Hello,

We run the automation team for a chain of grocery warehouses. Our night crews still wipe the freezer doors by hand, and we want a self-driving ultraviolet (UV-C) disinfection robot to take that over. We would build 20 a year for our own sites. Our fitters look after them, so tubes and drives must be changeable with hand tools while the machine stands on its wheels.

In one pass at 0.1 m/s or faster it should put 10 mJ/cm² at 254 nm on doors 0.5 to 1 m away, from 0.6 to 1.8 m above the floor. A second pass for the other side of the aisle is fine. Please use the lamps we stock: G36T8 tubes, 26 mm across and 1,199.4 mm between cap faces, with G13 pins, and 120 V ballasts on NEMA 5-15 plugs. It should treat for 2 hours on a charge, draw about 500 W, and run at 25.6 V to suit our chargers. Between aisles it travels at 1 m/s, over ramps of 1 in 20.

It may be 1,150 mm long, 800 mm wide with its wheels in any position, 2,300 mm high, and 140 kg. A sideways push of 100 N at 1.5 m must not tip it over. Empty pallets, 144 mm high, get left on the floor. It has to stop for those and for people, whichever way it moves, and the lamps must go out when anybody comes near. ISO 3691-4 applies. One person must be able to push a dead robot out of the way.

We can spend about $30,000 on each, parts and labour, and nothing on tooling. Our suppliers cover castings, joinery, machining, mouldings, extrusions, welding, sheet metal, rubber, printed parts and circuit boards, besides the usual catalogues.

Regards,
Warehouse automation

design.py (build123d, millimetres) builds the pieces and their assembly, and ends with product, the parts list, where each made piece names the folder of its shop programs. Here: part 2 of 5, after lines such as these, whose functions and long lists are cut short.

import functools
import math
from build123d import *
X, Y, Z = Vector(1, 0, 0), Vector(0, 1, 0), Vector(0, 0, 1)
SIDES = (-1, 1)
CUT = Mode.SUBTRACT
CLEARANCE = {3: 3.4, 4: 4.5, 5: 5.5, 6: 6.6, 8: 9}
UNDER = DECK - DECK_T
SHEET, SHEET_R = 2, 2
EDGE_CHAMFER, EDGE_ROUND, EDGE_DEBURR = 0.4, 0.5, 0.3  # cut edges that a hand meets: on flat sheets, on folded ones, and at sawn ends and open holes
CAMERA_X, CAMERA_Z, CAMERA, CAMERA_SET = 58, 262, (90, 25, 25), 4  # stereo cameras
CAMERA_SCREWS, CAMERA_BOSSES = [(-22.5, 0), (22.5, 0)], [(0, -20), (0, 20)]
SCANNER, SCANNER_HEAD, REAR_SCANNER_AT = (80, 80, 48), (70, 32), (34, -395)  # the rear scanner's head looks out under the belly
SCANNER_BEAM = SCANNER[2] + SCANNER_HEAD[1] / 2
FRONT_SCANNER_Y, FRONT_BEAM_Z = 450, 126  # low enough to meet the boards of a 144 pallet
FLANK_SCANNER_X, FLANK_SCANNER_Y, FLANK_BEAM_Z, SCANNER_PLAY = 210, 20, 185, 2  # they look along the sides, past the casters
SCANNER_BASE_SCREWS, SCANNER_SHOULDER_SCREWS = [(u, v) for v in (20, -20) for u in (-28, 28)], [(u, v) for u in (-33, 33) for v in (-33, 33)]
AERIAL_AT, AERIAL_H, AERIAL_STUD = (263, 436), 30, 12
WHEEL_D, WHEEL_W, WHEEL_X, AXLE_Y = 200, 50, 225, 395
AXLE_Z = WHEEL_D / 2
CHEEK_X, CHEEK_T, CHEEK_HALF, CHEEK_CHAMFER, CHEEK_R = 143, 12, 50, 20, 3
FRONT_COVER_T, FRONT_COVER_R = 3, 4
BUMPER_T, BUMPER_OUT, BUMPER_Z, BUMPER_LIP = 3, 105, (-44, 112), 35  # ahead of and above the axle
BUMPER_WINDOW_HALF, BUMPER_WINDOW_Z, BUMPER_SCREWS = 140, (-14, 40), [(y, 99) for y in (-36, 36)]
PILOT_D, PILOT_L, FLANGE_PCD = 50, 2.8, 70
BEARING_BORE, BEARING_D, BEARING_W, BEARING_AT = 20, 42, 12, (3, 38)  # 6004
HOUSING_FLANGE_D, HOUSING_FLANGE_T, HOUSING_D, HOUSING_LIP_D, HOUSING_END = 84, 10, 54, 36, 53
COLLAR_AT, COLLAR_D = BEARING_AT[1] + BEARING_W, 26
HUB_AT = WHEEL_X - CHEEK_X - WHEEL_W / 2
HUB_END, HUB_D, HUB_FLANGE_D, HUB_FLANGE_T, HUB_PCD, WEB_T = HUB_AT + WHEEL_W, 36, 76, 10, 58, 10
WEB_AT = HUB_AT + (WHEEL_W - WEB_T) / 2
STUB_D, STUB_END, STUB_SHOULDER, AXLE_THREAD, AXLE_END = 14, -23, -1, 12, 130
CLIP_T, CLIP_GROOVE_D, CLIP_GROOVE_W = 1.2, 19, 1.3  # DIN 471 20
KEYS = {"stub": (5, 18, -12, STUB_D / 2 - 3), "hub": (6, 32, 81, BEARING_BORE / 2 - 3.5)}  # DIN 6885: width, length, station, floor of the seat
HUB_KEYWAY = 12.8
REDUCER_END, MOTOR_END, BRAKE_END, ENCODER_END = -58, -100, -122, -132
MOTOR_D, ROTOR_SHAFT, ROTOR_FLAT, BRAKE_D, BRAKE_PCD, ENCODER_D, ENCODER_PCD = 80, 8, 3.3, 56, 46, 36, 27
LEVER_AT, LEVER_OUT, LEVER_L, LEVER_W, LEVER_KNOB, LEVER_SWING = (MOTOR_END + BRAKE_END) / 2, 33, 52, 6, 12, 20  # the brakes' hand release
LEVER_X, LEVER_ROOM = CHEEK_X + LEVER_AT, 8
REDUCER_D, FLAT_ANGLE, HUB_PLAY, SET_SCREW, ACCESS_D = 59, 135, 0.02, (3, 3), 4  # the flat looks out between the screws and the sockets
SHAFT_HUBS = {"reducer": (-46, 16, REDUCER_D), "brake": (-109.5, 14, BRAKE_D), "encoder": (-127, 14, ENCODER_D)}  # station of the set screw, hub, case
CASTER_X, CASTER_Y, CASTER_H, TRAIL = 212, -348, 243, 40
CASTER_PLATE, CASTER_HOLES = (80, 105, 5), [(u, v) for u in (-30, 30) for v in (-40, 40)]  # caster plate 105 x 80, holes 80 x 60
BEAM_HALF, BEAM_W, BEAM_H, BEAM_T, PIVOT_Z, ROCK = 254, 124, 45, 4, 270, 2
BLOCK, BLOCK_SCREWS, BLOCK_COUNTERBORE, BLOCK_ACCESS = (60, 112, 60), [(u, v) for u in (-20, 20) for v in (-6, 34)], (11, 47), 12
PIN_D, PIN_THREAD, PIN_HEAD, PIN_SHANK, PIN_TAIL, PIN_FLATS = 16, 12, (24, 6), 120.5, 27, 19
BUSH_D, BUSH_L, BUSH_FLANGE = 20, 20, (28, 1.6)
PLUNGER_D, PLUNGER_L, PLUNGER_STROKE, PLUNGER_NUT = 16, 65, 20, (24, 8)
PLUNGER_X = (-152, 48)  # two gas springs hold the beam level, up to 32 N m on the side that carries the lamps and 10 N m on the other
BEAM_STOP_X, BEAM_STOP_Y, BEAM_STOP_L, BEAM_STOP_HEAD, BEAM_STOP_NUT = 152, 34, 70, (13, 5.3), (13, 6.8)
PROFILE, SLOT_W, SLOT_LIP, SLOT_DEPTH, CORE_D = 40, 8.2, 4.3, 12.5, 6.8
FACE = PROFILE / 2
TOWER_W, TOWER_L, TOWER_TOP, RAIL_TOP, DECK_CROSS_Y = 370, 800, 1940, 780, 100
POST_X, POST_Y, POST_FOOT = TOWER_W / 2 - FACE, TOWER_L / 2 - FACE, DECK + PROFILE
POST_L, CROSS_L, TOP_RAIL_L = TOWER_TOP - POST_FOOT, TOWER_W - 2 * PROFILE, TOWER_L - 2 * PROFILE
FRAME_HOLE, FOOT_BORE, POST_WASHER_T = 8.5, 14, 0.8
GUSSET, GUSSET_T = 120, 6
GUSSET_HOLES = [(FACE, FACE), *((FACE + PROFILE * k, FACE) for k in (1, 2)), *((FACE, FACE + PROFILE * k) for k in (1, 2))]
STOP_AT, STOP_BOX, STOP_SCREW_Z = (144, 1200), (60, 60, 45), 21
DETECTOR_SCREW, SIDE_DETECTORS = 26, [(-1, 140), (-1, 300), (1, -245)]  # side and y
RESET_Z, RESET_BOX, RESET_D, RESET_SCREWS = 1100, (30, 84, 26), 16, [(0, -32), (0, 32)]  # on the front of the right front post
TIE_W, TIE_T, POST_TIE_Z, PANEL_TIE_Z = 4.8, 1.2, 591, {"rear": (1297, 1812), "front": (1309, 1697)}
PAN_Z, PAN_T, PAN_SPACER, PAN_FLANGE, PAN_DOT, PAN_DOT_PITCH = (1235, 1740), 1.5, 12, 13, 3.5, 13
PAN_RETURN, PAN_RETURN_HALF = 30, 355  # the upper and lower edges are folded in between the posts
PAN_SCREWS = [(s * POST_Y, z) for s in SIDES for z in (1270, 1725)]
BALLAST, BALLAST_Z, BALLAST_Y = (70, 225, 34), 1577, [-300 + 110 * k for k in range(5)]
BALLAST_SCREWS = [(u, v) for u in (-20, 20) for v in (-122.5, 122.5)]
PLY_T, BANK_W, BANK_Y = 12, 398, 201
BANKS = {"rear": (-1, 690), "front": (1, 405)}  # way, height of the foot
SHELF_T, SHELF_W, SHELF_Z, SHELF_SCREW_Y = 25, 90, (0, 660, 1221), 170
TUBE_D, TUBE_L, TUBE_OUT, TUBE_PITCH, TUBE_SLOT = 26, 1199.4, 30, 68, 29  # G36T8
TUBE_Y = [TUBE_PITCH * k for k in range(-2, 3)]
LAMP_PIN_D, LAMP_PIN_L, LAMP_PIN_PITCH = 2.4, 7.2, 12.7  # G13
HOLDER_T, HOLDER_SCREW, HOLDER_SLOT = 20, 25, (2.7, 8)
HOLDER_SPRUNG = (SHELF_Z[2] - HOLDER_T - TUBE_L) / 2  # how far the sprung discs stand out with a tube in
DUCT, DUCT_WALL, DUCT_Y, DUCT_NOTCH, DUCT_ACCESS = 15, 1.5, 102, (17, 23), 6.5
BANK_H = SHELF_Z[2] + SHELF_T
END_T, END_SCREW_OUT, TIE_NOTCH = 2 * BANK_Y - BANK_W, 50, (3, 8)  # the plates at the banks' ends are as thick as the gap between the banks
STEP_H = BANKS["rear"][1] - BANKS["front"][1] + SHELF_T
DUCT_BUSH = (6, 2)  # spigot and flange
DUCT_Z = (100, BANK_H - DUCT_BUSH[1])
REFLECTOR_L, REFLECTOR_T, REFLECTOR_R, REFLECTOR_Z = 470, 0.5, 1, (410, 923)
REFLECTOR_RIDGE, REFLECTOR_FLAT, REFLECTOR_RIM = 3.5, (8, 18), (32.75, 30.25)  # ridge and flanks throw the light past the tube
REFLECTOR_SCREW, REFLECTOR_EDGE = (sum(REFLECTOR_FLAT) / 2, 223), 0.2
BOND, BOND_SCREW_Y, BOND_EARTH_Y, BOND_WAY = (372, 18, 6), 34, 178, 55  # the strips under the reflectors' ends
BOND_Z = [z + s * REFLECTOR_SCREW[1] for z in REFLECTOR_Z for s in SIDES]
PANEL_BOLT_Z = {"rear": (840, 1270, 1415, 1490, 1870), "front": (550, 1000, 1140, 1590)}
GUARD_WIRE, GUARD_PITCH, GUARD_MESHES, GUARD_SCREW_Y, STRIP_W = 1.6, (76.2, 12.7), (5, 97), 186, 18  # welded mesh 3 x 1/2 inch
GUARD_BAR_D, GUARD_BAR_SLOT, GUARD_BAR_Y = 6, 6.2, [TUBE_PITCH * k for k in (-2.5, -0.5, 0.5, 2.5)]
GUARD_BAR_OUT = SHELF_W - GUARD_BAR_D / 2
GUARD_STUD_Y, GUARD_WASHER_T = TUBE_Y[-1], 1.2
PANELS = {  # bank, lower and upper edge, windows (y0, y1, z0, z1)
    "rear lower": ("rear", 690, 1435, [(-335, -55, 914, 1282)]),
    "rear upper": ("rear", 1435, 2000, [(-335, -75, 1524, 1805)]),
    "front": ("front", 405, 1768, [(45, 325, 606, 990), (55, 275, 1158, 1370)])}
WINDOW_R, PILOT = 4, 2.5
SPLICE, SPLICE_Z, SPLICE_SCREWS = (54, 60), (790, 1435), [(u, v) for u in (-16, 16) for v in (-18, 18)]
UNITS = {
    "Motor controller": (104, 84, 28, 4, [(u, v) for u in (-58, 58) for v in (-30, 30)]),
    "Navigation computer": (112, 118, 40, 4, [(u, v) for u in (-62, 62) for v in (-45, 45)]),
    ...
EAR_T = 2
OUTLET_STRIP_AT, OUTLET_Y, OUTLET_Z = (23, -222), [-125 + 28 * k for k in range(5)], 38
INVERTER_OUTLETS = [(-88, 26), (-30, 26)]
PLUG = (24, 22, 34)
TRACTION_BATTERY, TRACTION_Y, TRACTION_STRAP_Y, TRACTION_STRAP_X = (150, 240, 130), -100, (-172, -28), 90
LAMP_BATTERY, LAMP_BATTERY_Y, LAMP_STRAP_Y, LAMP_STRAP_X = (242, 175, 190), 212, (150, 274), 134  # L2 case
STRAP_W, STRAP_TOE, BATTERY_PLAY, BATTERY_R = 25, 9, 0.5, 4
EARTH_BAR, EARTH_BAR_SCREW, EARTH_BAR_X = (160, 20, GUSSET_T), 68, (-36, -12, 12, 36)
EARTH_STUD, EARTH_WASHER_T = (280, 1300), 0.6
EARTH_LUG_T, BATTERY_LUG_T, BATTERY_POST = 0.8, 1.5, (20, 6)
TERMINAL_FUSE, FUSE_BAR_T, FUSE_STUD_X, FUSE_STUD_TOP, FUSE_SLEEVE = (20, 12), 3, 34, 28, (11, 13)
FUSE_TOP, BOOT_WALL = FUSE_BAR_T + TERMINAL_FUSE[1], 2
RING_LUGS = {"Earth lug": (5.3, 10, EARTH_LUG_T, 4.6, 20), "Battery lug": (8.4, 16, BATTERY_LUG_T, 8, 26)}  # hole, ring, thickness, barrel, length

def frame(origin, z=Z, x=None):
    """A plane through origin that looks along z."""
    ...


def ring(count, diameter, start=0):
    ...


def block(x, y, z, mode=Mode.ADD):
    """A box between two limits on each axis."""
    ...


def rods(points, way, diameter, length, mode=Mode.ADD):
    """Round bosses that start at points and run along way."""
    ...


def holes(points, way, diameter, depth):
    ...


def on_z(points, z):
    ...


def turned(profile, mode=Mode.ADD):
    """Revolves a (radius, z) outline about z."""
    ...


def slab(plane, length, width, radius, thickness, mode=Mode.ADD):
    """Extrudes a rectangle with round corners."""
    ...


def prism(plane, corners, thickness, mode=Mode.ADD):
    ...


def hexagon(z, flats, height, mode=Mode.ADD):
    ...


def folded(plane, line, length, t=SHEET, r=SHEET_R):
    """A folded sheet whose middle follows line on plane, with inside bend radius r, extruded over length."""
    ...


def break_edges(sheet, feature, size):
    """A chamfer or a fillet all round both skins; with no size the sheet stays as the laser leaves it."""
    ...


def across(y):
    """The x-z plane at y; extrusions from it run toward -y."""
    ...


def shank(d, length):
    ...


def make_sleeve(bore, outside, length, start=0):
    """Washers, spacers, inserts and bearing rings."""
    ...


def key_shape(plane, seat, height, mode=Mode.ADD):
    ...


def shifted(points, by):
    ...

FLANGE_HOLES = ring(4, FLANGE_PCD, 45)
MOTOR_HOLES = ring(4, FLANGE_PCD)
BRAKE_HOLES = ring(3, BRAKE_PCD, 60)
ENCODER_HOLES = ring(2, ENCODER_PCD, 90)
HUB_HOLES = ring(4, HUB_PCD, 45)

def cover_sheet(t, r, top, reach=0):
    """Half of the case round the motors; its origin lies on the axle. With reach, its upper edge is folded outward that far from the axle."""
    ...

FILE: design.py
def make_front_drive_cover(edge=EDGE_ROUND):
    """The scanner hangs head down under its flange, in a window that the brakes' levers share."""
    window, middle, seat = SCANNER[0] / 2 + SCANNER_PLAY, FRONT_SCANNER_Y - AXLE_Y, FRONT_BEAM_Z + SCANNER_BEAM - AXLE_Z
    with BuildPart() as cover:
        cover_sheet(FRONT_COVER_T, FRONT_COVER_R, seat + FRONT_COVER_T / 2, middle + SCANNER[1] / 2)
        block((-window, window), (CHEEK_HALF, CHEEK_HALF + 2 * FRONT_COVER_T + FRONT_COVER_R), (-LEVER_ROOM, seat + FRONT_COVER_T), CUT)
        holes(on_z(shifted(SCANNER_BASE_SCREWS[:2], (0, middle)), seat), Z, CLEARANCE[4], FRONT_COVER_T)
        break_edges(cover, fillet, edge)
    return cover.part


def make_front_bumper(edge=EDGE_ROUND):
    """It stands ahead of scanner, levers and tyres, touches none of them, and takes a knock to the cheeks. The beam leaves by its window; its origin lies on the axle."""
    t, (low, top), inner = BUMPER_T, BUMPER_Z, CHEEK_X + CHEEK_T
    face, relief = BUMPER_OUT - t / 2, 3 * t
    half, lip, neck, ear = inner + t - relief, BUMPER_OUT - BUMPER_LIP, HOUSING_FLANGE_D / 2 + 4, 2 * BUMPER_SCREWS[0][1] - top
    leg = [(lip, low + relief), (lip, top - relief), (lip - relief, top), (-CHEEK_HALF, top), (-CHEEK_HALF, ear), (neck, BUMPER_WINDOW_Z[1] / 2), (neck, low + relief)]
    with BuildPart() as bumper:
        folded(Plane.YZ.offset(-half), [(lip, top - t / 2), (face, top - t / 2), (face, low + t / 2), (lip, low + t / 2)], 2 * half, t, t)
        for side in SIDES:
            x = side * (inner + t / 2)
            folded(Plane.XY.offset(low + relief), [(side * half, face), (x, face), (x, lip)], top - low - 2 * relief, t, t)
            prism(Plane.YZ.offset(x - t / 2), leg, t)
            holes([(side * inner, y, z) for y, z in BUMPER_SCREWS], X * side, CLEARANCE[8] + 1, t)
        slab(frame((0, BUMPER_OUT, sum(BUMPER_WINDOW_Z) / 2), -Y), 2 * BUMPER_WINDOW_HALF, BUMPER_WINDOW_Z[1] - BUMPER_WINDOW_Z[0], 2 * t, t, CUT)
        fillet(bumper.edges().filter_by(Axis.X).filter_by(lambda e: round(e.center().Y) in (-CHEEK_HALF, neck)), 2 * t)
        break_edges(bumper, fillet, edge)
    return bumper.part


HOUSING_SPIGOT, HOUSING_BORE = PILOT_D - 0.04, BEARING_D + 0.01  # the bore is H7: the outer rings slide, and only the turning rings are pressed


def make_bearing_housing():
    start, flange_end, bore, spigot = BEARING_AT[0], CHEEK_T + HOUSING_FLANGE_T, HOUSING_BORE / 2, HOUSING_SPIGOT / 2
    with BuildPart() as housing:
        turned([(bore + 0.5, start), (spigot - 0.5, start), (spigot, start + 0.5), (spigot, CHEEK_T), (HOUSING_FLANGE_D / 2, CHEEK_T), (HOUSING_FLANGE_D / 2, flange_end),
                (HOUSING_D / 2, flange_end), (HOUSING_D / 2, HOUSING_END - 1), (HOUSING_D / 2 - 1, HOUSING_END), (HOUSING_LIP_D / 2, HOUSING_END),
                (HOUSING_LIP_D / 2, COLLAR_AT), (bore, COLLAR_AT), (bore, start + 0.5)])
        holes(on_z(FLANGE_HOLES, CHEEK_T), Z, CLEARANCE[5], HOUSING_FLANGE_T)
    return housing.part


SPACER = (BEARING_BORE + 0.2, COLLAR_D, BEARING_AT[1] - BEARING_AT[0] - BEARING_W)


def make_bearing_spacer():
    return make_sleeve(*SPACER)


AXLE_SEAT, AXLE_HUB_SEAT, AXLE_STUB, AXLE_SHOULDER, AXLE_RELIEF = BEARING_BORE + 0.01, BEARING_BORE - 0.02, STUB_D - 0.02, HUB_END - 2, (9.4, 4)


def make_drive_axle():
    seat, hub, stub, thread, groove = AXLE_SEAT / 2, AXLE_HUB_SEAT / 2, AXLE_STUB / 2, AXLE_THREAD / 2, BEARING_AT[0] - CLIP_GROOVE_W
    relief, relief_end = AXLE_RELIEF[0] / 2, AXLE_SHOULDER + AXLE_RELIEF[1]
    with BuildPart() as axle:
        turned([(0, STUB_END), (stub - 0.5, STUB_END), (stub, STUB_END + 0.5), (stub, STUB_SHOULDER), (seat - 0.5, STUB_SHOULDER), (seat, STUB_SHOULDER + 0.5), (seat, groove), (CLIP_GROOVE_D / 2, groove),
                (CLIP_GROOVE_D / 2, BEARING_AT[0]), (seat, BEARING_AT[0]), (seat, COLLAR_AT), (COLLAR_D / 2, COLLAR_AT), (COLLAR_D / 2, HUB_AT), (hub, HUB_AT),
                (hub, AXLE_SHOULDER - 0.5), (hub - 0.5, AXLE_SHOULDER), (relief, AXLE_SHOULDER), (relief, relief_end), (thread, relief_end),
                (thread, AXLE_END - 1.2), (thread - 1.2, AXLE_END), (0, AXLE_END)])
        for name, (width, _, station, floor) in KEYS.items():
            key_shape(frame((floor, 0, station), X, Z), name, width, CUT)
    return axle.part


HUB_SPIGOT = HUB_D - 0.04


def make_wheel_hub():
    bore, body, flange = BEARING_BORE / 2, HUB_SPIGOT / 2, WEB_AT - HUB_FLANGE_T
    with BuildPart() as hub:
        turned([(bore + 0.5, HUB_AT), (body, HUB_AT), (body, flange), (HUB_FLANGE_D / 2, flange), (HUB_FLANGE_D / 2, WEB_AT), (body, WEB_AT),
                (body, HUB_END - 1), (body - 1, HUB_END), (bore, HUB_END), (bore, HUB_AT + 0.5)])
        block((0, HUB_KEYWAY), (-KEYS["hub"][0] / 2, KEYS["hub"][0] / 2), (HUB_AT, HUB_END), CUT)
        holes(on_z(HUB_HOLES, flange), Z, 6, HUB_FLANGE_T)
    return hub.part


def tyre(middle, bore, boss):
    """A crowned 200 x 50 tread on its rim and web."""
    half, outer = WHEEL_W / 2, WHEEL_D / 2
    inside = [(70, half), (66, half - 3), (64, WEB_T / 2), *boss, (bore / 2, boss[-1][1] if boss else WEB_T / 2)]
    with BuildSketch(frame((0, 0, middle), -Y, X), mode=Mode.PRIVATE) as section:
        with BuildLine():
            Polyline((outer - 16, half), *inside, *((r, -z) for r, z in inside[::-1]), (outer - 16, -half))
            for side in SIDES:
                TangentArc((outer - 16, side * half), (outer - 2, side * (half - 12)), tangent=(1, 0))
            ThreePointArc((outer - 2, half - 12), (outer, 0), (outer - 2, 12 - half))
        make_face()
    revolve(section.sketch, Axis.Z)


def make_drive_wheel():
    with BuildPart() as wheel:
        tyre(WEB_AT + WEB_T / 2, HUB_D, [])
        holes(on_z(HUB_HOLES, WEB_AT), Z, CLEARANCE[6], WEB_T)
    return wheel.part


FLAT_WAY = X.rotate(Axis.Z, FLAT_ANGLE)


def rotor_shaft(start, end, play=0, mode=Mode.ADD):
    """The motor's shaft with its flat, or the bore that takes it."""
    with BuildSketch(frame((0, 0, start), Z, FLAT_WAY), mode=Mode.PRIVATE) as section:
        Circle((ROTOR_SHAFT + play) / 2)
        with Locations((ROTOR_FLAT + play + 1, 0)):
            Rectangle(2, ROTOR_SHAFT, mode=CUT)
    extrude(section.sketch, end - start, dir=Z, mode=mode)


def over_flat(unit, radius):
    """A point on the axis of a unit's set screw."""
    return FLAT_WAY * radius + Z * SHAFT_HUBS[unit][0]


def hub_bore(unit, mouth, end):
    """A hub slides onto the shaft from its chamfered mouth; the flat carries the torque, and a set screw holds it."""
    bore, lead = (ROTOR_SHAFT + HUB_PLAY) / 2, math.copysign(1, end - mouth)
    rotor_shaft(*sorted((mouth, end)), HUB_PLAY, CUT)
    turned([(0, mouth), (bore + 0.5, mouth), (bore - 1, mouth + 1.5 * lead), (0, mouth + 1.5 * lead)], CUT)
    holes([over_flat(unit, 0)], FLAT_WAY, SET_SCREW[0], SHAFT_HUBS[unit][1])


def key_hole(unit):
    """The way through a unit's case to its set screw."""
    holes([over_flat(unit, 0)], FLAT_WAY, ACCESS_D, SHAFT_HUBS[unit][2])


def make_access_plug():
    stem = ACCESS_D / 2 + 0.04
    with BuildPart() as plug:
        turned([(0, -5), (stem - 0.5, -5), (stem, -4), (stem, 0), (3.5, 0), (3.5, 1), (3, 1.5), (0, 1.5)])
    return plug.part


def make_reducer_housing():
    with BuildPart() as housing:
        slab(Plane.XY.offset(-8), 60, 60, 4, 8)
        turned([(0, PILOT_L), (HOUSING_SPIGOT / 2 - 0.5, PILOT_L), (HOUSING_SPIGOT / 2, PILOT_L - 0.5), (HOUSING_SPIGOT / 2, -1), (REDUCER_D / 2, -1), (REDUCER_D / 2, REDUCER_END + 8),
                (MOTOR_D / 2, REDUCER_END + 8), (MOTOR_D / 2, REDUCER_END), (0, REDUCER_END)])
        turned([(0, PILOT_L), (18, PILOT_L), (18, -1.5), (13.05, -1.5), (13.05, -11.9), (23.5, -11.9), (23.5, -27.1), (8.05, -27.1), (8.05, -29.9), (23.5, -29.9), (23.5, -42.1),
                (8.05, -42.1), (8.05, REDUCER_END + 3), (20, REDUCER_END + 3), (20, REDUCER_END), (0, REDUCER_END)], CUT)
        holes(on_z(FLANGE_HOLES, 0), -Z, 5, 8)
        holes(on_z(MOTOR_HOLES, REDUCER_END), Z, CLEARANCE[4], 8)
        key_hole("reducer")
    return housing.part


def make_reducer_carrier():
    with BuildPart() as carrier:
        turned([(STUB_D / 2, -1.5), (13, -1.5), (13, -12), (23, -12), (23, -27), (0, -27), (0, STUB_END - 1), (STUB_D / 2, STUB_END - 1)])
        block((0, 9.3), (-KEYS["stub"][0] / 2, KEYS["stub"][0] / 2), (STUB_END - 1, 0), CUT)
    return carrier.part


def make_reducer_sun():
    with BuildPart() as sun:
        turned([(0, -27.3), (8, -27.3), (8, -30), (11, -30), (11, -42), (8, -42), (8, REDUCER_END + 4), (0, REDUCER_END + 4)])
        hub_bore("reducer", REDUCER_END + 4, -38)
    return sun.part


def make_motor_stator():
    with BuildPart() as stator:
        turned([(4.03, REDUCER_END + 2), (19.98, REDUCER_END + 2), (19.98, REDUCER_END), (MOTOR_D / 2, REDUCER_END), (MOTOR_D / 2, MOTOR_END + 2), (MOTOR_D / 2 - 2, MOTOR_END),
                (4.03, MOTOR_END), (4.03, -91.1), (22.5, -91.1), (22.5, -67.9), (4.03, -67.9)])
        block((38, 48), (-9, 9), (-88, -70))
        holes(on_z(MOTOR_HOLES, REDUCER_END), -Z, 4, 10)
        holes(on_z(BRAKE_HOLES, MOTOR_END), Z, 3, 8.5)
    return stator.part


def make_motor_rotor():
    with BuildPart() as rotor:
        rotor_shaft(ENCODER_END + 3, -40)
        rods([(0, 0, MOTOR_END)], Z, ROTOR_SHAFT, REDUCER_END - MOTOR_END + 2)
        rods([(0, 0, -91)], Z, 44, 23)
    return rotor.part


def make_brake_body():
    swing, half, reach = math.radians(LEVER_SWING), LEVER_W / 2, 10
    inner = LEVER_AT - half / math.cos(swing)
    with BuildPart() as brake:
        turned([(7.05, MOTOR_END), (BRAKE_D / 2, MOTOR_END), (BRAKE_D / 2, BRAKE_END), (7.05, BRAKE_END), (7.05, -107.1), (19.5, -107.1), (19.5, -102.9), (7.05, -102.9)])
        block((26, 33), (-5, 5), (-118, -108))
        for side in SIDES:  # the release lever fits on either side
            root, end = side * LEVER_OUT, side * (LEVER_OUT + reach)
            block((-8, 8), (side * 24, end), (BRAKE_END + 1, MOTOR_END - 3))
            prism(Plane.YZ.offset(-half - 0.05), [(root, LEVER_AT + half), (end, LEVER_AT + half), (end, inner - reach * math.tan(swing)), (root, inner)], LEVER_W + 0.1, CUT)
            holes([(-half - 0.05, root, LEVER_AT)], X, 10.2, LEVER_W + 0.1)
            holes([(-8, root, LEVER_AT)], X, 4.06, 16)
        holes(on_z(BRAKE_HOLES, BRAKE_END), Z, CLEARANCE[3], MOTOR_END - BRAKE_END)
        holes(on_z(ENCODER_HOLES, BRAKE_END), Z, 3, 8)
        key_hole("brake")
    return brake.part


def make_brake_lever():
    """It turns about z; its cam lifts the armature, and holds it past centre."""
    half = LEVER_W / 2
    with BuildPart() as lever:
        rods([(0, 0, -8)], Z, 4, 16)
        rods([(0, 0, -half)], Z, 10, LEVER_W)
        block((-half, half), (0, LEVER_L), (-half, half))
        with Locations((0, LEVER_L, 0)):
            Sphere(LEVER_KNOB / 2)
    return lever.part


def make_brake_disc():
    with BuildPart() as disc:
        turned([(0, -101), (7, -101), (7, -103), (19, -103), (19, -107), (7, -107), (7, -112), (0, -112)])
        hub_bore("brake", -101, BRAKE_END)
    return disc.part


def make_encoder_case():
    with BuildPart() as case:
        turned([(7.05, BRAKE_END), (ENCODER_D / 2, BRAKE_END), (ENCODER_D / 2, ENCODER_END), (0, ENCODER_END), (0, -130), (7.05, -130), (7.05, -124.6), (10.5, -124.6), (10.5, -123.4), (7.05, -123.4)])
        block((16, 24), (-7, 7), (ENCODER_END + 1, BRAKE_END - 1))
        holes(on_z(ENCODER_HOLES, ENCODER_END), Z, CLEARANCE[3], BRAKE_END - ENCODER_END)
        key_hole("encoder")
    return case.part


def make_encoder_disc():
    with BuildPart() as disc:
        turned([(0, -122.5), (7, -122.5), (7, -123.5), (10, -123.5), (10, -124.5), (7, -124.5), (7, -129.5), (0, -129.5)])
        hub_bore("encoder", -122.5, ENCODER_END)
    return disc.part


# ---------------------------------------------------------------- casters and beam

def make_caster_plate():
    with BuildPart() as plate:
        slab(Plane.XY.offset(-CASTER_PLATE[2]), *CASTER_PLATE[:2], 8, CASTER_PLATE[2])
        turned([(0, -5), (37, -5), (37, -13), (10, -13), (10, -24), (16, -24), (16, -29), (0, -29)])
        holes(on_z(CASTER_HOLES, 0), -Z, CLEARANCE[8], CASTER_PLATE[2])
    return plate.part


def make_caster_fork():
    axle, inner, leg = AXLE_Z - CASTER_H, 28, 5
    with BuildPart() as fork:
        turned([(10.05, -13.05), (37, -13.05), (37, -26), (33, -31), (0, -31), (0, -29.2), (16.2, -29.2), (16.2, -23.95), (10.05, -23.95)])
        block((-inner - leg, inner + leg), (-42, 34), (-35, -30))
        for side in SIDES:
            prism(Plane.YZ.offset(side * (inner + leg / 2) - leg / 2), [(34, -32), (-42, -32), (-TRAIL - 18, axle), (-TRAIL + 15, axle - 10)], leg)
            rods([(side * inner, -TRAIL, axle)], X * side, 37, leg)
            prism(frame((side * (inner + leg), -TRAIL, axle), X * side), ring(6, 21), 9)
        rods([(-inner, -TRAIL, axle)], X, 12, 2 * inner)
        slab(frame((inner + leg + 20, -TRAIL, axle + 4)), 42, 26, 10, 8)  # side pedal
    return fork.part


def make_caster_wheel():
    with BuildPart() as wheel:
        tyre(0, 12.08, [(24, WEB_T / 2), (21, 27.9)])
    return wheel.part


def make_caster_beam():
    mid, side = BEAM_T / 2, (BEAM_W - BEAM_T) / 2
    with BuildPart() as beam:
        folded(Plane.YZ.offset(-BEAM_HALF), [(-side, BEAM_H), (-side, mid), (side, mid), (side, BEAM_H)], 2 * BEAM_HALF, BEAM_T, BEAM_T)
        holes([p for s in SIDES for p in on_z(shifted(CASTER_HOLES, (s * CASTER_X, 0)), 0)], Z, CLEARANCE[8], BEAM_T)
        holes([(x, 0, 0) for x in PLUNGER_X], Z, PLUNGER_D + 0.5, BEAM_T)
        holes([(s * BEAM_STOP_X, BEAM_STOP_Y, 0) for s in SIDES], Z, CLEARANCE[8], BEAM_T)
        holes(on_z(BLOCK_SCREWS, 0), Z, BLOCK_ACCESS, BEAM_T)
        holes([(0, BEAM_W / 2, PIVOT_Z - CASTER_H)], -Y, PIN_D, BEAM_T)
        holes([(0, -BEAM_W / 2, PIVOT_Z - CASTER_H)], Y, PIN_THREAD + 0.2, BEAM_T)
    return beam.part


def make_pivot_block():
    """Its bore is the z axis, and y points up."""
    top, half, bore = UNDER - PIVOT_Z, BLOCK[1] / 2, BUSH_D / 2
    with BuildPart() as pivot:
        block((-BLOCK[0] / 2, BLOCK[0] / 2), (top - BLOCK[2], top), (-half, half))
        turned([(0, -half), (bore + 0.6, -half), (bore, 0.6 - half), (bore, half - 0.6), (bore + 0.6, half), (0, half)], CUT)
        holes([(u, top, -v) for u, v in BLOCK_SCREWS], -Y, CLEARANCE[6], BLOCK[2])
        holes([(u, top - BLOCK[2], -v) for u, v in BLOCK_SCREWS], Y, *BLOCK_COUNTERBORE)
    return pivot.part

BUSH_BORE, BUSH_SEAT, PIN_JOURNAL = PIN_D + 0.1, BUSH_D + 0.08, PIN_D - 0.04


def make_pivot_bush():
    bore, seat, flange = BUSH_BORE / 2, BUSH_SEAT / 2, BUSH_FLANGE[0] / 2
    with BuildPart() as bush:
        turned([(bore, -BUSH_L), (seat - 0.5, -BUSH_L), (seat, 1 - BUSH_L), (seat, 0), (flange, 0), (flange, BUSH_FLANGE[1]), (bore, BUSH_FLANGE[1])])
    return bush.part


def make_pivot_pin():
    """Its shoulder lies at z = 0, and the thread points to +z."""
    head, journal, thread, top = PIN_HEAD[0] / 2, PIN_JOURNAL / 2, PIN_THREAD / 2, -PIN_SHANK - PIN_HEAD[1]
    with BuildPart() as pin:
        turned([(0, top), (head, top), (head, -PIN_SHANK), (journal, -PIN_SHANK), (journal, -0.5), (journal - 0.5, 0), (thread, 0), (thread, PIN_TAIL - 1.2), (thread - 1.2, PIN_TAIL), (0, PIN_TAIL)])
        for side in SIDES:
            block((-head, head), (side * PIN_FLATS / 2, side * head), (top, -PIN_SHANK - 1.5), CUT)
    return pin.part


PISTON_TOP, PISTON_L = 50, 10


def make_plunger_body():
    floor = PISTON_TOP - PISTON_L - PLUNGER_STROKE
    with BuildPart() as body:
        turned([(0, 0), (PLUNGER_D / 2 - 1, 0), (PLUNGER_D / 2, 1), (PLUNGER_D / 2, PLUNGER_L - 1), (PLUNGER_D / 2 - 1, PLUNGER_L), (3.03, PLUNGER_L),
                (3.03, PISTON_TOP), (5.03, PISTON_TOP), (5.03, floor), (0, floor)])
        hexagon(0, 10, 8, CUT)
    return body.part


def make_plunger_rod():
    """Right out, it just touches the deck: the beam moves only once a side load overcomes its preload."""
    low, tip = PISTON_TOP - PISTON_L, PLUNGER_L + PLUNGER_STROKE
    with BuildPart() as rod:
        turned([(0, low), (5, low), (5, PISTON_TOP), (3, PISTON_TOP), (3, tip - 0.8), (1.5, tip), (0, tip)])
    return rod.part


# ---------------------------------------------------------------- tower

def quarter_turns(points):
    return [[(u * c - v * s, u * s + v * c) for u, v in points] for c, s in ((1, 0), (0, 1), (-1, 0), (0, -1))]


SLOT_HALF = [(FACE, SLOT_W / 2 + 0.8), (FACE - 0.8, SLOT_W / 2), (FACE - SLOT_LIP, SLOT_W / 2), (FACE - SLOT_LIP, 10.2), (12, 10.2), (FACE - SLOT_DEPTH, 5.7)]
PROFILE_CORNER_R, PROFILE_VOID = 3, [(12.2, 12.2), (18, 12.2), (18, 17), (17, 18), (12.2, 18)]
PROFILE_OUTLINE = [p for side in quarter_turns([*((u, -v) for u, v in SLOT_HALF), *SLOT_HALF[::-1], (FACE, FACE)]) for p in side]


@functools.cache
def profile_section():
    with BuildSketch(mode=Mode.PRIVATE) as section:
        Polygon(*PROFILE_OUTLINE, align=None)
        fillet([v for v in section.vertices() if min(abs(v.X), abs(v.Y)) > FACE - 0.1], PROFILE_CORNER_R)
        Circle(CORE_D / 2, mode=CUT)
        for void in quarter_turns(PROFILE_VOID):
            Polygon(*void, align=None, mode=CUT)
    return section.sketch


CORE_THREAD = 28


def make_post():
    with BuildPart() as post:
        extrude(profile_section(), POST_L)
        chamfer(post.edges().group_by(Axis.Z)[-1], EDGE_DEBURR)
        holes([(0, 0, 0)], Z, 8, CORE_THREAD)
        holes([(0, -FACE, POST_L - FACE)], Y, FRAME_HOLE, PROFILE)
    return post.part


def make_deck_rail():
    """It runs along z; y points up."""
    with BuildPart() as rail:
        extrude(profile_section(), TOWER_L / 2, both=True)
        chamfer(rail.faces().filter_by(Axis.Z).edges(), EDGE_DEBURR)
        holes([(0, -FACE, s * POST_Y) for s in SIDES], Y, FRAME_HOLE, PROFILE)
        holes([(0, -FACE, s * POST_Y) for s in SIDES], Y, FOOT_BORE, SLOT_DEPTH)
    return rail.part


def make_top_rail():
    with BuildPart() as rail:
        extrude(profile_section(), TOP_RAIL_L / 2, both=True)
        for side in SIDES:
            holes([(0, 0, side * TOP_RAIL_L / 2)], Z * -side, 8, CORE_THREAD)
    return rail.part


def make_cross_rail():
    with BuildPart() as rail:
        extrude(profile_section(), CROSS_L / 2, both=True)
    return rail.part


def make_joining_plate():
    with BuildPart() as plate:
        prism(Plane.XY.offset(-GUSSET_T / 2), [(0, 0), (GUSSET, 0), (GUSSET, PROFILE), (PROFILE, GUSSET), (0, GUSSET)], GUSSET_T)
        fillet(plate.edges().filter_by(Axis.Z), 2)
        holes(on_z(GUSSET_HOLES, -GUSSET_T / 2), Z, FRAME_HOLE, GUSSET_T)
    return plate.part


def make_tie_plate():
    with BuildPart() as plate:
        slab(Plane.XY, 2 * PROFILE, PROFILE - 2, 2, GUSSET_T)
        holes([(s * FACE, 0, 0) for s in SIDES], Z, FRAME_HOLE, GUSSET_T)
    return plate.part


def make_earth_bar():
    with BuildPart() as bar:
        slab(Plane.XY, *EARTH_BAR[:2], 2, EARTH_BAR[2])
        holes([(s * EARTH_BAR_SCREW, 0, 0) for s in SIDES], Z, FRAME_HOLE, EARTH_BAR[2])
        holes([(x, 0, 0) for x in EARTH_BAR_X], Z, 5, EARTH_BAR[2])
    return bar.part


def make_slot_cover():
    """It closes the slot between two joining plates."""
    length = TOWER_W - 2 * GUSSET - 2
    with BuildPart() as cover:
        half = [(4.7, 0), (4, -0.8), (4, -SLOT_LIP), (4.5, -SLOT_LIP), (4, -6), (3, -6), (3, -1.2)]
        prism(Plane.YZ.offset(-length / 2), half + [(-u, v) for u, v in half[::-1]], length)
    return cover.part


def make_ballast_panel(edge=EDGE_ROUND):
    """Its inner face lies at z = 0; x is the robot's y, and y the height over the floor."""
    mid, half, bend = PAN_T / 2, TOWER_L / 2 - PAN_T / 2, 3 * PAN_T
    high, lip = PAN_Z[1] - PAN_Z[0] - 2 * bend, PAN_T - PAN_FLANGE
    dots = int(high / PAN_DOT_PITCH)
    with BuildPart() as panel:
        folded(across(PAN_Z[1] - bend), [(-half, lip), (-half, mid), (half, mid), (half, lip)], high, PAN_T, PAN_T)
        for side, rim in zip(SIDES, PAN_Z):
            folded(Plane.YZ.offset(-PAN_RETURN_HALF), [(rim - side * bend, mid), (rim - side * mid, mid), (rim - side * mid, PAN_T - PAN_RETURN)], 2 * PAN_RETURN_HALF, PAN_T, PAN_T)
        break_edges(panel, fillet, edge)
        holes(on_z(PAN_SCREWS, 0), Z, CLEARANCE[8] + 1, PAN_T)
        holes([(*EARTH_STUD, 0)], Z, 5, PAN_T)
        holes([p for y in BALLAST_Y for p in on_z(shifted(BALLAST_SCREWS, (y, BALLAST_Z)), 0)], Z, CLEARANCE[4], PAN_T)
        holes([(-TOWER_L / 2, sum(PAN_Z) / 2 + PAN_DOT_PITCH * (k - (dots - 1) / 2), lip + PAN_DOT) for k in range(dots)], X, PAN_DOT, TOWER_L)
        if edge:
            chamfer([mouth for mouth in panel.edges() if mouth.is_closed and math.isclose(2 * mouth.radius, PAN_DOT)], EDGE_DEBURR)
    return panel.part


# ---------------------------------------------------------------- lamp banks

def panel_layout(name):
    """A lamp panel lies flat with its tower side up: x is the robot's y, and y the height over the floor. Gives its holes by their use."""
    bank, low, high, _ = PANELS[name]
    way, foot = BANKS[bank]
    found = {
        "bolt": [(way * POST_Y, z) for z in PANEL_BOLT_Z[bank]],
        "tie": [(way * (POST_Y - FACE - TIE_T / 2), z) for z in PANEL_TIE_Z[bank]],
        "shelf": [(way * BANK_Y + s * SHELF_SCREW_Y, foot + z + SHELF_T / 2) for z in SHELF_Z for s in SIDES],
        "strip": [(way * BANK_Y + s * BOND_SCREW_Y, foot + z) for z in BOND_Z for s in SIDES],
        "earth": [(way * (BANK_Y - BOND_EARTH_Y), foot + BOND_Z[0] + BOND_WAY)],
        "splice": [(u, z + v) for z in SPLICE_Z for u, v in SPLICE_SCREWS if u * way > 0]}
    return {use: inside for use, points in found.items() if (inside := [p for p in points if low < p[1] < high])}


PANEL_HOLES = {"bolt": CLEARANCE[8], "tie": 7, "shelf": CLEARANCE[4], "strip": PILOT, "earth": 11, "splice": PILOT}
WOOD_SCREW_HEAD = 8.2


def make_lamp_panel(name):
    bank, low, high, windows = PANELS[name]
    middle, layout = BANKS[bank][0] * BANK_Y, panel_layout(name)
    with BuildPart() as panel:
        block((middle - BANK_W / 2, middle + BANK_W / 2), (low + 0.5 * (name == "rear upper"), high), (0, PLY_T))
        for y0, y1, z0, z1 in windows:
            slab(frame(((y0 + y1) / 2, (z0 + z1) / 2, 0)), y1 - y0, z1 - z0, WINDOW_R, PLY_T, CUT)
        for use, points in layout.items():
            holes(on_z(points, 0), Z, PANEL_HOLES[use], PLY_T)
        with Locations(*on_z(layout["shelf"], PLY_T)):
            CounterSinkHole(CLEARANCE[4] / 2, WOOD_SCREW_HEAD / 2, counter_sink_angle=90)
    return panel.part


def make_rear_lower_lamp_panel():
    return make_lamp_panel("rear lower")


def make_rear_upper_lamp_panel():
    return make_lamp_panel("rear upper")


def make_front_lamp_panel():
    return make_lamp_panel("front")


HOLDER_PILOTS = [(y + s * HOLDER_SCREW, TUBE_OUT) for y in TUBE_Y for s in SIDES]
REFLECTOR_HOLES = [(REFLECTOR_SCREW[0], s * REFLECTOR_SCREW[1]) for s in SIDES]
BOND_TAPPED = {3: [*(y + REFLECTOR_SCREW[0] for y in TUBE_Y), -DUCT_Y], 5: [s * BOND_EARTH_Y for s in SIDES]}
SHELF_PILOT, GUARD_PILOT, HOLDER_PILOT = (2.8, 30), (PILOT, 30), (PILOT, 14)  # diameter, depth


def open_slots(places, out, width):
    """Slots with round ends that run from out to a shelf's outer edge."""
    holes([(y, out, 0) for y in places], Z, width, SHELF_T)
    for y in places:
        block((y - width / 2, y + width / 2), (out, SHELF_W), (0, SHELF_T), CUT)


def make_shelf(slotted):
    """x runs along the bank, y from the panel outward. The tubes leave through the open ends of their slots."""
    with BuildPart() as shelf:
        block((-BANK_W / 2, BANK_W / 2), (0, SHELF_W), (0, SHELF_T))
        open_slots(GUARD_BAR_Y, GUARD_BAR_OUT, GUARD_BAR_SLOT)
        if slotted:
            open_slots(TUBE_Y, TUBE_OUT, TUBE_SLOT)
            slab(frame((DUCT_Y, 0, 0)), DUCT_NOTCH[0], 2 * DUCT_NOTCH[1], WINDOW_R, SHELF_T, CUT)
        holes(on_z(HOLDER_PILOTS, SHELF_T), -Z, *HOLDER_PILOT)
        holes([(s * SHELF_SCREW_Y, 0, SHELF_T / 2) for s in SIDES], Y, *SHELF_PILOT)
        holes([(s * GUARD_SCREW_Y, SHELF_W, SHELF_T / 2) for s in SIDES], -Y, *GUARD_PILOT)
        for side in SIDES:  # for the end plates
            holes([(side * BANK_W / 2, END_SCREW_OUT, SHELF_T / 2)], X * -side, *GUARD_PILOT)
    return shelf.part


def make_bottom_shelf():
    return make_shelf(False)


def make_guide_shelf():
    return make_shelf(True)


END_HOLES = [(END_SCREW_OUT, z + SHELF_T / 2) for z in SHELF_Z]
STEP_HOLES = [(END_SCREW_OUT, z) for z in (SHELF_T / 2, STEP_H - SHELF_T / 2)]


def make_end_plate():
    """It keeps the light in at a bank's outer end. x runs outward from the panel, y up; the notches pass the panel ties."""
    deep, high = TIE_NOTCH
    with BuildPart() as plate:
        block((0, SHELF_W), (0, BANK_H), (0, END_T))
        for z in [z - foot for bank, (_, foot) in BANKS.items() for z in PANEL_TIE_Z[bank] if z < foot + BANK_H]:
            block((0, deep), (z - high / 2, z + high / 2), (0, END_T), CUT)
        holes(on_z(END_HOLES, 0), Z, 4, END_T)
    return plate.part


def make_step_plate():
    """It stands in the gap between the banks, and closes the end of one where it reaches past the other."""
    with BuildPart() as plate:
        block((0, SHELF_W), (0, STEP_H), (0, END_T))
        holes(on_z(STEP_HOLES, 0), Z, 4, END_T)
    return plate.part


def make_reflector(edge=REFLECTOR_EDGE):
    half = [(x, REFLECTOR_T / 2) for x in REFLECTOR_FLAT] + [(REFLECTOR_RIM[0], REFLECTOR_RIM[1] + REFLECTOR_T / 2)]
    with BuildPart() as reflector:
        folded(across(REFLECTOR_L / 2), [*((-x, z) for x, z in half[::-1]), (0, REFLECTOR_RIDGE + REFLECTOR_T / 2), *half], REFLECTOR_L, REFLECTOR_T, REFLECTOR_R)
        break_edges(reflector, fillet, edge)
        holes(on_z(REFLECTOR_HOLES, 0), Z, CLEARANCE[3], REFLECTOR_T)
    return reflector.part


def make_bonding_strip():
    """The ends of five reflectors, the duct and an earth wire are screwed into it, so no earth contact is pressed through wood."""
    with BuildPart() as strip:
        slab(Plane.XY, *BOND[:2], 3, BOND[2])
        holes([(s * BOND_SCREW_Y, 0, 0) for s in SIDES], Z, 4, BOND[2])
        for thread, places in BOND_TAPPED.items():
            holes([(x, 0, 0) for x in places], Z, thread, BOND[2])
    return strip.part


def make_wire_duct():
    """A square tube between two reflectors: it shields the lower holders' leads, and joins the four bonding strips of its bank."""
    with BuildPart() as duct:
        block((-DUCT / 2, DUCT / 2), (0, DUCT), DUCT_Z)
        block((DUCT_WALL - DUCT / 2, DUCT / 2 - DUCT_WALL), (DUCT_WALL, DUCT - DUCT_WALL), DUCT_Z, CUT)
        holes([(0, 0, z) for z in BOND_Z], Y, CLEARANCE[3], DUCT_WALL)
        holes([(0, DUCT, z) for z in BOND_Z], -Y, DUCT_ACCESS, DUCT_WALL)
    return duct.part


def make_duct_bush():
    spigot = DUCT - 2 * DUCT_WALL + 0.04
    with BuildPart() as bush:
        slab(Plane.XY, DUCT, DUCT, 1, DUCT_BUSH[1])
        slab(Plane.XY, spigot, spigot, 0.5, -DUCT_BUSH[0])
        slab(Plane.XY.offset(-DUCT_BUSH[0]), spigot - 1.5, spigot - 1.5, 3, sum(DUCT_BUSH), CUT)
    return bush.part


def make_guard_bar():
    """It stands behind the mesh, clear of the tubes' way out, and takes a knock to the shelves."""
    with BuildPart() as bar:
        rods([(0, 0, 0)], Z, GUARD_BAR_D, BANK_H)
    return bar.part


def make_strip(earthed, edge=EDGE_CHAMFER):
    with BuildPart() as strip:
        slab(Plane.XY, BANK_W, STRIP_W, 3, SHEET)
        break_edges(strip, chamfer, edge)
        holes([(s * GUARD_SCREW_Y, 0, 0) for s in SIDES], Z, 4, SHEET)
        if earthed:
            holes([(GUARD_STUD_Y, 0, 0)], Z, 5, SHEET)
    return strip.part


def make_guard_strip():
    return make_strip(False)


def make_guard_earth_strip():
    return make_strip(True)


def make_splice_plate():
    with BuildPart() as plate:
        slab(Plane.XY, *SPLICE, 3, SHEET)
        holes(on_z(SPLICE_SCREWS, 0), Z, 4, SHEET)
    return plate.part


def make_lamp_guard():
    opening = Wire.make_rect(*(pitch - GUARD_WIRE for pitch in GUARD_PITCH))
    outline = Wire.make_rect(*(pitch * count + GUARD_WIRE for pitch, count in zip(GUARD_PITCH, GUARD_MESHES)))
    mesh = Face(outline, [opening.moved(place) for place in GridLocations(*GUARD_PITCH, *GUARD_MESHES).locations])
    with BuildPart() as guard:
        extrude(mesh, GUARD_WIRE, dir=Z, clean=False)
    return guard.part


def make_uv_tube():
    glass, cap = TUBE_D / 2, TUBE_D / 2 - 1
    with BuildPart() as tube:
        turned([(0, 0), (cap, 0), (cap, 12), (glass, 16), (glass, TUBE_L - 16), (cap, TUBE_L - 12), (cap, TUBE_L), (0, TUBE_L)])
        for z, way in ((0, -Z), (TUBE_L, Z)):
            rods([(s * LAMP_PIN_PITCH / 2, 0, z) for s in SIDES], way, LAMP_PIN_D, LAMP_PIN_L)
    return tube.part


def make_lamp_holder():
    """G13, twist-lock. Its body lies below z = 0; the pins enter by the slot, and a quarter turn takes them between the contacts in the groove."""
    track, pinch, floor = LAMP_PIN_PITCH / 2, LAMP_PIN_D / 2 - 0.02, -HOLDER_SLOT[1]
    with BuildPart() as holder:
        slab(Plane.XY.offset(-HOLDER_T), 2 * HOLDER_SCREW + 11, TUBE_D, 9, HOLDER_T)
        rods([(0, 0, 0)], Z, 20, HOLDER_SPRUNG)
        turned([(track - pinch, floor), (track + pinch, floor), (track + pinch, HOLDER_SPRUNG), (track - pinch, HOLDER_SPRUNG)], CUT)
        block((-HOLDER_SLOT[0] / 2, HOLDER_SLOT[0] / 2), (-TUBE_D / 2, TUBE_D / 2), (floor, HOLDER_SPRUNG), CUT)
        holes([(s * HOLDER_SCREW, 0, 0) for s in SIDES], -Z, 4, HOLDER_T)
    return holder.part


# ---------------------------------------------------------------- electrical units

PORTS = {  # terminals and keyed sockets on top of each unit
    "Motor controller": {"plus": (-14, -30), "minus": (14, -30), "bus": (38, -28), "logic": (38, -6), "safe": (-38, -8),
                         "motor L": (42, 30), "encoder L": (26, 30), "brake L": (10, 30), "brake R": (-10, 30), "encoder R": (-26, 30), "motor R": (-42, 30)},
    "Navigation computer": {"plus": (-40, -10), "minus": (-40, 10), "bus": (-40, -40), "board": (0, -45), "relay": (30, -45), "camera L": (20, 45), "camera R": (-10, 45), "aerial": (-40, 45)},
    "Safety relay": dict(zip(("stop", "lamps", "people", "receiver", "rear scanner", "reset", "lamp coil", "lamp state", "left scanner", "state",
                              "right scanner", "supply", "torque off", "speed L", "charging", "pilot", "coil", "drive state", "front scanner", "speed R"),
                             ((u, v) for u in (36, 12, -12, -36) for v in (56, 28, 0, -28, -56)))),
    "Precharge resistor": {"in": (0, -8), "out": (0, 8)},
    "Stop receiver": {"out": (0, -10)},
    "Contactor": {"in": (-11, -8), "out": (11, -8), "coil": (-8, 12), "state": (8, 12)},
    "Fuse holder": {"in": (18, 0), "out": (-18, 0)},
    "Fuse block": {"in": (-18, 12), "logic": (18, 12), "controller": (0, 12), "charge": (18, -12)},
    "Charge fuse": {"in": (0, -8), "out": (0, 8)},
    "Charge diode": {"in": (0, -12), "plus": (-9, 12), "minus": (9, 12)},
    "Isolator": {}, "Inverter": {}, "Outlet strip": {}}
PORT_H = 5
RECEIVER_LAMPS = [(-5, 25), (-5, 45), (-5, 70), (5, 45)]


def cased_unit(name, corner=4):
    """A case on its mounting ears, with its sockets."""
    width, length, height, screw, screws = UNITS[name]
    slab(Plane.XY, width, length, corner, height)
    for u, v in screws:
        slab(frame((u - math.copysign(2, u) * (u != 0), v - math.copysign(2, v) * (u == 0), 0)), *((16, 20) if u else (30, 16)), 2, EAR_T)
    holes(on_z(screws, 0), Z, CLEARANCE[screw], EAR_T)
    for point in PORTS[name].values():
        slab(frame((*point, height)), 10, 10, 1.5, PORT_H)


def make_bay_unit(name, corner=4):
    with BuildPart() as unit:
        cased_unit(name, corner)
    return unit.part


def make_isolator():
    _, length, height, *_ = UNITS["Isolator"]
    with BuildPart() as isolator:
        cased_unit("Isolator", 10)
        rods([(0, 0, height)], Z, 34, 4)
        slab(frame((0, 0, height)), 36, 9, 3, 16)
        rods([(s * 12, -length / 2, 25) for s in SIDES], -Y, 10, PORT_H)
    return isolator.part


def make_stop_receiver():
    """The receiver of the wireless stop stands on the open deck; its aerial lies inside the plastic case."""
    width, length, height, screw, screws = UNITS["Stop receiver"]
    with BuildPart() as receiver:
        slab(Plane.XY, width, length, 3, height)
        block((-8, 8), (0, screws[-1][1] + 8), (0, EAR_T))
        holes(on_z(screws, 0), Z, CLEARANCE[screw], EAR_T)
        rods([(*PORTS["Stop receiver"]["out"], height)], Z, 10, PORT_H)
        rods([(u, -length / 2, v) for u, v in RECEIVER_LAMPS], -Y, 4, 1)
    return receiver.part


def make_aerial():
    with BuildPart() as aerial:
        turned([*shank(6, AERIAL_STUD), (6, 0), (6, 3), (2, 5), (2, AERIAL_H - 10), (4, AERIAL_H - 8), (4, AERIAL_H - 1), (3, AERIAL_H), (0, AERIAL_H)])
    return aerial.part


SCANNER_PORT = (0, -SCANNER[1] / 2 - PORT_H, SCANNER[2] / 2)


def make_scanner():
    """It is screwed on by its base or by its shoulder; the beam sweeps round from the waist of its head."""
    head, shoulder, top = SCANNER_HEAD[0] / 2, SCANNER[2], SCANNER[2] + SCANNER_HEAD[1]
    with BuildPart() as scanner:
        slab(Plane.XY, *SCANNER[:2], 4, shoulder)
        turned([(0, shoulder), (head, shoulder), (head, shoulder + 5), (head - 4, shoulder + 6), (head - 1, top - 6), (head, top - 6), (head, top - 2), (head - 2, top), (0, top)])
        rods([SCANNER_PORT], Y, 12, PORT_H)
        holes(on_z(SCANNER_BASE_SCREWS, 0), Z, 4, 8)
        holes(on_z(SCANNER_SHOULDER_SCREWS, shoulder), -Z, 4, 8)
    return scanner.part


INVERTER_PORTS = {"plus": (-70, 45), "minus": (40, 45), "earth": (100, 20), "remote": (-20, 70)}


def outlet(plane):
    """A NEMA 5-15 socket, whose contacts pinch the pins."""
    for u, v, (thick, wide) in PLUG_PINS:
        slab(frame(plane.from_local_coords((u, v, 0)), plane.z_dir, plane.x_dir), thick - 0.06, wide, 0.4, -17, CUT)


PLUG_PINS = [(-6.35, 3, (1.6, 6.4)), (6.35, 3, (1.6, 6.4)), (0, -7, (4, 4))]


def make_inverter():
    width, length, height, *_ = UNITS["Inverter"]
    rear = across(-length / 2)
    with BuildPart() as inverter:
        cased_unit("Inverter")
        for side in SIDES:
            for z in range(24, height - 8, 10):
                block((side * (width / 2 - 2), side * width / 2), (8 - length / 2, length / 2 - 8), (z, z + 4), CUT)
        for u, v in INVERTER_OUTLETS:
            face = frame((u, -length / 2, v), -Y, X)
            slab(face, 38, 38, 4, -1.5, CUT)  # the seam round each outlet
            slab(face, 34, 34, 3, -1.5)
            outlet(face)
        for u, v, w, h, depth in ((76, 50, 62, 26, -2), (58, 17, 92, 13, -4), (20, 70, 14, 14, -3), (-52, 64, 70, 22, -3)):  # display, vent, switch and breaker recesses
            slab(rear.shift_origin((u, -length / 2, v)), w, h, 3, depth, CUT)
        for u in range(20, 85, 8):  # the vent's bars
            block((u - 1, u + 1), (1 - length / 2, 5 - length / 2), (10, 24))
        for u in (-62, -34):  # the breakers' rockers
            slab(frame((u, 3 - length / 2, 64), -Y, X), 18, 14, 2, 5)
        rods([(94, 4 - length / 2, 17)], -Y, 8, 5)  # the screw beside the vent
        rods([(20, -length / 2, 48)], -Y, 12, 5)
        rods([(u, length / 2, v) for u, v in INVERTER_PORTS.values()], Y, 14, 10)
    return inverter.part


def make_outlet_strip():
    width, length, height, *_ = UNITS["Outlet strip"]
    with BuildPart() as strip:
        cased_unit("Outlet strip")
        chamfer(strip.edges().group_by(Axis.Z)[-1], 2)
        for y in OUTLET_Y:
            outlet(frame((-width / 2, y, OUTLET_Z), -X, -Y))
        slab(frame((width / 2, -85, 44), X), 26, 22, 2, 4)  # rocker switch
        slab(frame((width / 2, -20, 48), X), 64, 26, 2, -1.5, CUT)  # meter
        rods([(17, -length / 2, 37)], -Y, 10, 3)  # breaker
        rods([(-18, length / 2, 45)], Y, 14, 10)
    return strip.part


def make_mains_plug():
    """NEMA 5-15; its face lies at z = 0."""
    with BuildPart() as plug:
        slab(Plane.XY, *PLUG[:2], 6, 20)
        turned([(0, 20), (8, 20), (5, PLUG[2]), (0, PLUG[2])])
        for u, v, size in PLUG_PINS:
            slab(frame((u, v, 0)), *size, 0.4, -16)
    return plug.part


TRACTION_PORTS = {"plus": (-45, 45), "minus": (45, 45)}
LAMP_BATTERY_POSTS = {"plus": (92, 20), "minus": (-92, 20)}


def battery_case(size):
    case = Box(*size, align=(Align.CENTER, Align.CENTER, Align.MIN))
    fillet(case.edges(), BATTERY_R)


def make_traction_battery():
    length = TRACTION_BATTERY[1]
    with BuildPart() as battery:
        battery_case(TRACTION_BATTERY)
        rods([(u, length / 2, v) for u, v in TRACTION_PORTS.values()], Y, 14, PORT_H)
    return battery.part


def make_lamp_battery():
    width, length, height = LAMP_BATTERY
    with BuildPart() as battery:
        battery_case(LAMP_BATTERY)
        for side in SIDES:  # the seam under the lid
            block((-width / 2, width / 2), (side * (length / 2 - 1.5), side * length / 2), (height - 28, height - 25), CUT)
        slab(frame((0, -10, height)), 110, 22, 8, 14)  # handle
        block((-40, 40), (-22, 2), (height, height + 8), CUT)
        rods(on_z(LAMP_BATTERY_POSTS.values(), height), Z, *BATTERY_POST)
        holes(on_z(LAMP_BATTERY_POSTS.values(), height + BATTERY_POST[1]), -Z, 8, 16)
    return battery.part


FUSE_STUD_HEAD = [(4, -1.5), (7, -1.5), (7, -4.5), (0, -4.5)]


def make_fuse_bar():
    """The terminal fuse's holder, from the plus post at the origin. The current runs post, bar, fuse, lug; the stud that clamps them is insulated from the bar."""
    with BuildPart() as bar:
        slab(frame((FUSE_STUD_X / 2, 0, 0)), FUSE_STUD_X + TERMINAL_FUSE[0], TERMINAL_FUSE[0], 3, FUSE_BAR_T)
        holes([(0, 0, 0)], Z, FRAME_HOLE, FUSE_BAR_T)
        holes([(FUSE_STUD_X, 0, 0)], Z, FUSE_SLEEVE[0], FUSE_BAR_T)
    return bar.part


def make_fuse_insulator():
    foot, sleeve = TERMINAL_FUSE[0] / 2 - 0.5, FUSE_SLEEVE[0] / 2
    with BuildPart() as insulator:
        turned([(0, -BATTERY_POST[1]), (foot, -BATTERY_POST[1]), (foot, 0), (sleeve, 0), (sleeve, FUSE_SLEEVE[1]), (4, FUSE_SLEEVE[1]), *FUSE_STUD_HEAD])
    return insulator.part


def make_fuse_stud():
    with BuildPart() as stud:
        turned([(0, FUSE_STUD_TOP), (3.4, FUSE_STUD_TOP), (4, FUSE_STUD_TOP - 0.6), *FUSE_STUD_HEAD])
    return stud.part


def make_terminal_fuse():
    with BuildPart() as fuse:
        slab(Plane.XY, TERMINAL_FUSE[0], TERMINAL_FUSE[0], 3, TERMINAL_FUSE[1])
        holes([(0, 0, 0)], Z, FUSE_SLEEVE[0] + 0.3, TERMINAL_FUSE[1])
    return fuse.part


def make_terminal_boot(reach, lug_z, high, corner):
    """A rubber boot that is pushed over a pole, and over the lug that lies reach from it at the height lug_z."""
    grip, low = BATTERY_POST[0] - 0.04, -BATTERY_POST[1]
    *_, barrel, length = RING_LUGS["Battery lug"]
    snout, roof = barrel / 2 + 0.5, lug_z + barrel + 0.5
    with BuildPart() as boot:
        slab(frame((reach / 2, 0, low)), reach + grip + 2 * BOOT_WALL, grip + 2 * BOOT_WALL, corner + BOOT_WALL, high + BOOT_WALL - low)
        block((reach - snout - BOOT_WALL, reach + snout + BOOT_WALL), (0, length + 2), (lug_z - BOOT_WALL, roof + BOOT_WALL))
        slab(frame((reach / 2, 0, low)), reach + grip, grip, corner, high - low, CUT)
        block((reach - snout, reach + snout), (0, length + 2), (low, roof), CUT)
    return boot.part


def make_ballast():
    width, length, height = BALLAST
    with BuildPart() as ballast:
        slab(Plane.XY, width, length + 36, 4, EAR_T)
        slab(across(length / 2).shift_origin((0, length / 2, height / 2)), width, height, 3, length)
        holes(on_z(BALLAST_SCREWS, 0), Z, CLEARANCE[4], EAR_T)
    return ballast.part


def make_camera():
    """Its glass lies at z = 0, and its body behind."""
    with BuildPart() as camera:
        slab(Plane.XY, *CAMERA[:2], 10, -CAMERA[2])
        holes([(u, 0, 0) for u in (-30, -12, 20, 32)], -Z, 8, 1)
        holes(on_z(CAMERA_SCREWS, -CAMERA[2]), Z, 3, 6)
    return camera.part


def make_panel_unit(d, length, knob):
    """A switch or socket whose bezel lies on z = 0."""
    with BuildPart() as unit:
        turned([(0, -length), (d / 2, -length), (d / 2, 0), (d / 2 + 5, 0), (d / 2 + 4, 4), (d / 2 - 1, 4), (d / 2 - 1, 2), (d / 2 - 2, 2), (d / 2 - 2, knob), (0, knob)])
    return unit.part


STOP_SCREWS = [(POST_X - STOP_AT[0], s * STOP_SCREW_Z) for s in SIDES]


def make_stop_box():
    with BuildPart() as box:
        slab(Plane.XY, *STOP_BOX[:2], 5, STOP_BOX[2])
        chamfer(box.edges().group_by(Axis.Z)[-1], 2)
        rods([(0, 0, STOP_BOX[2])], Z, 29, 6)
        rods([(-14, -STOP_BOX[1] / 2, 18)], -Y, 15, 14)
        holes([(0, 0, STOP_BOX[2] + 6)], -Z, 16, 24)
        holes(on_z(STOP_SCREWS, 0), Z, CLEARANCE[5], 3)
        holes(on_z(STOP_SCREWS, 3), Z, 10.5, STOP_BOX[2])
    return box.part


def make_stop_button():
    with BuildPart() as button:
        turned([(0, -10), (8, -10), (8, 12), (17, 14), (20, 17), (20, 22), (17, 26), (9, 28), (0, 28.5)])
    return button.part


RESET_GLAND = (0, -RESET_BOX[1] / 2 - 10, RESET_BOX[2] / 2)


def make_reset_button():
    with BuildPart() as box:
        slab(Plane.XY, *RESET_BOX[:2], 4, RESET_BOX[2])
        chamfer(box.edges().group_by(Axis.Z)[-1], 2)
        rods([RESET_GLAND], Y, 12, 10)
        rods([(0, 0, RESET_BOX[2])], Z, RESET_D + 4, 2)
        rods([(0, 0, RESET_BOX[2])], Z, RESET_D, 4)
        holes(on_z(RESET_SCREWS, 0), Z, CLEARANCE[5], 3)
        holes(on_z(RESET_SCREWS, 3), Z, 10.5, RESET_BOX[2])
    return box.part


def make_person_detector():
    with BuildPart() as detector:
        slab(Plane.XY, 2 * DETECTOR_SCREW + 14, 30, 5, 3)
        slab(Plane.XY, 38, 34, 5, 18)
        with Locations((0, 0, 18)):
            Sphere(13)
        holes([(s * DETECTOR_SCREW, 0, 0) for s in SIDES], Z, CLEARANCE[5], 3)
    return detector.part
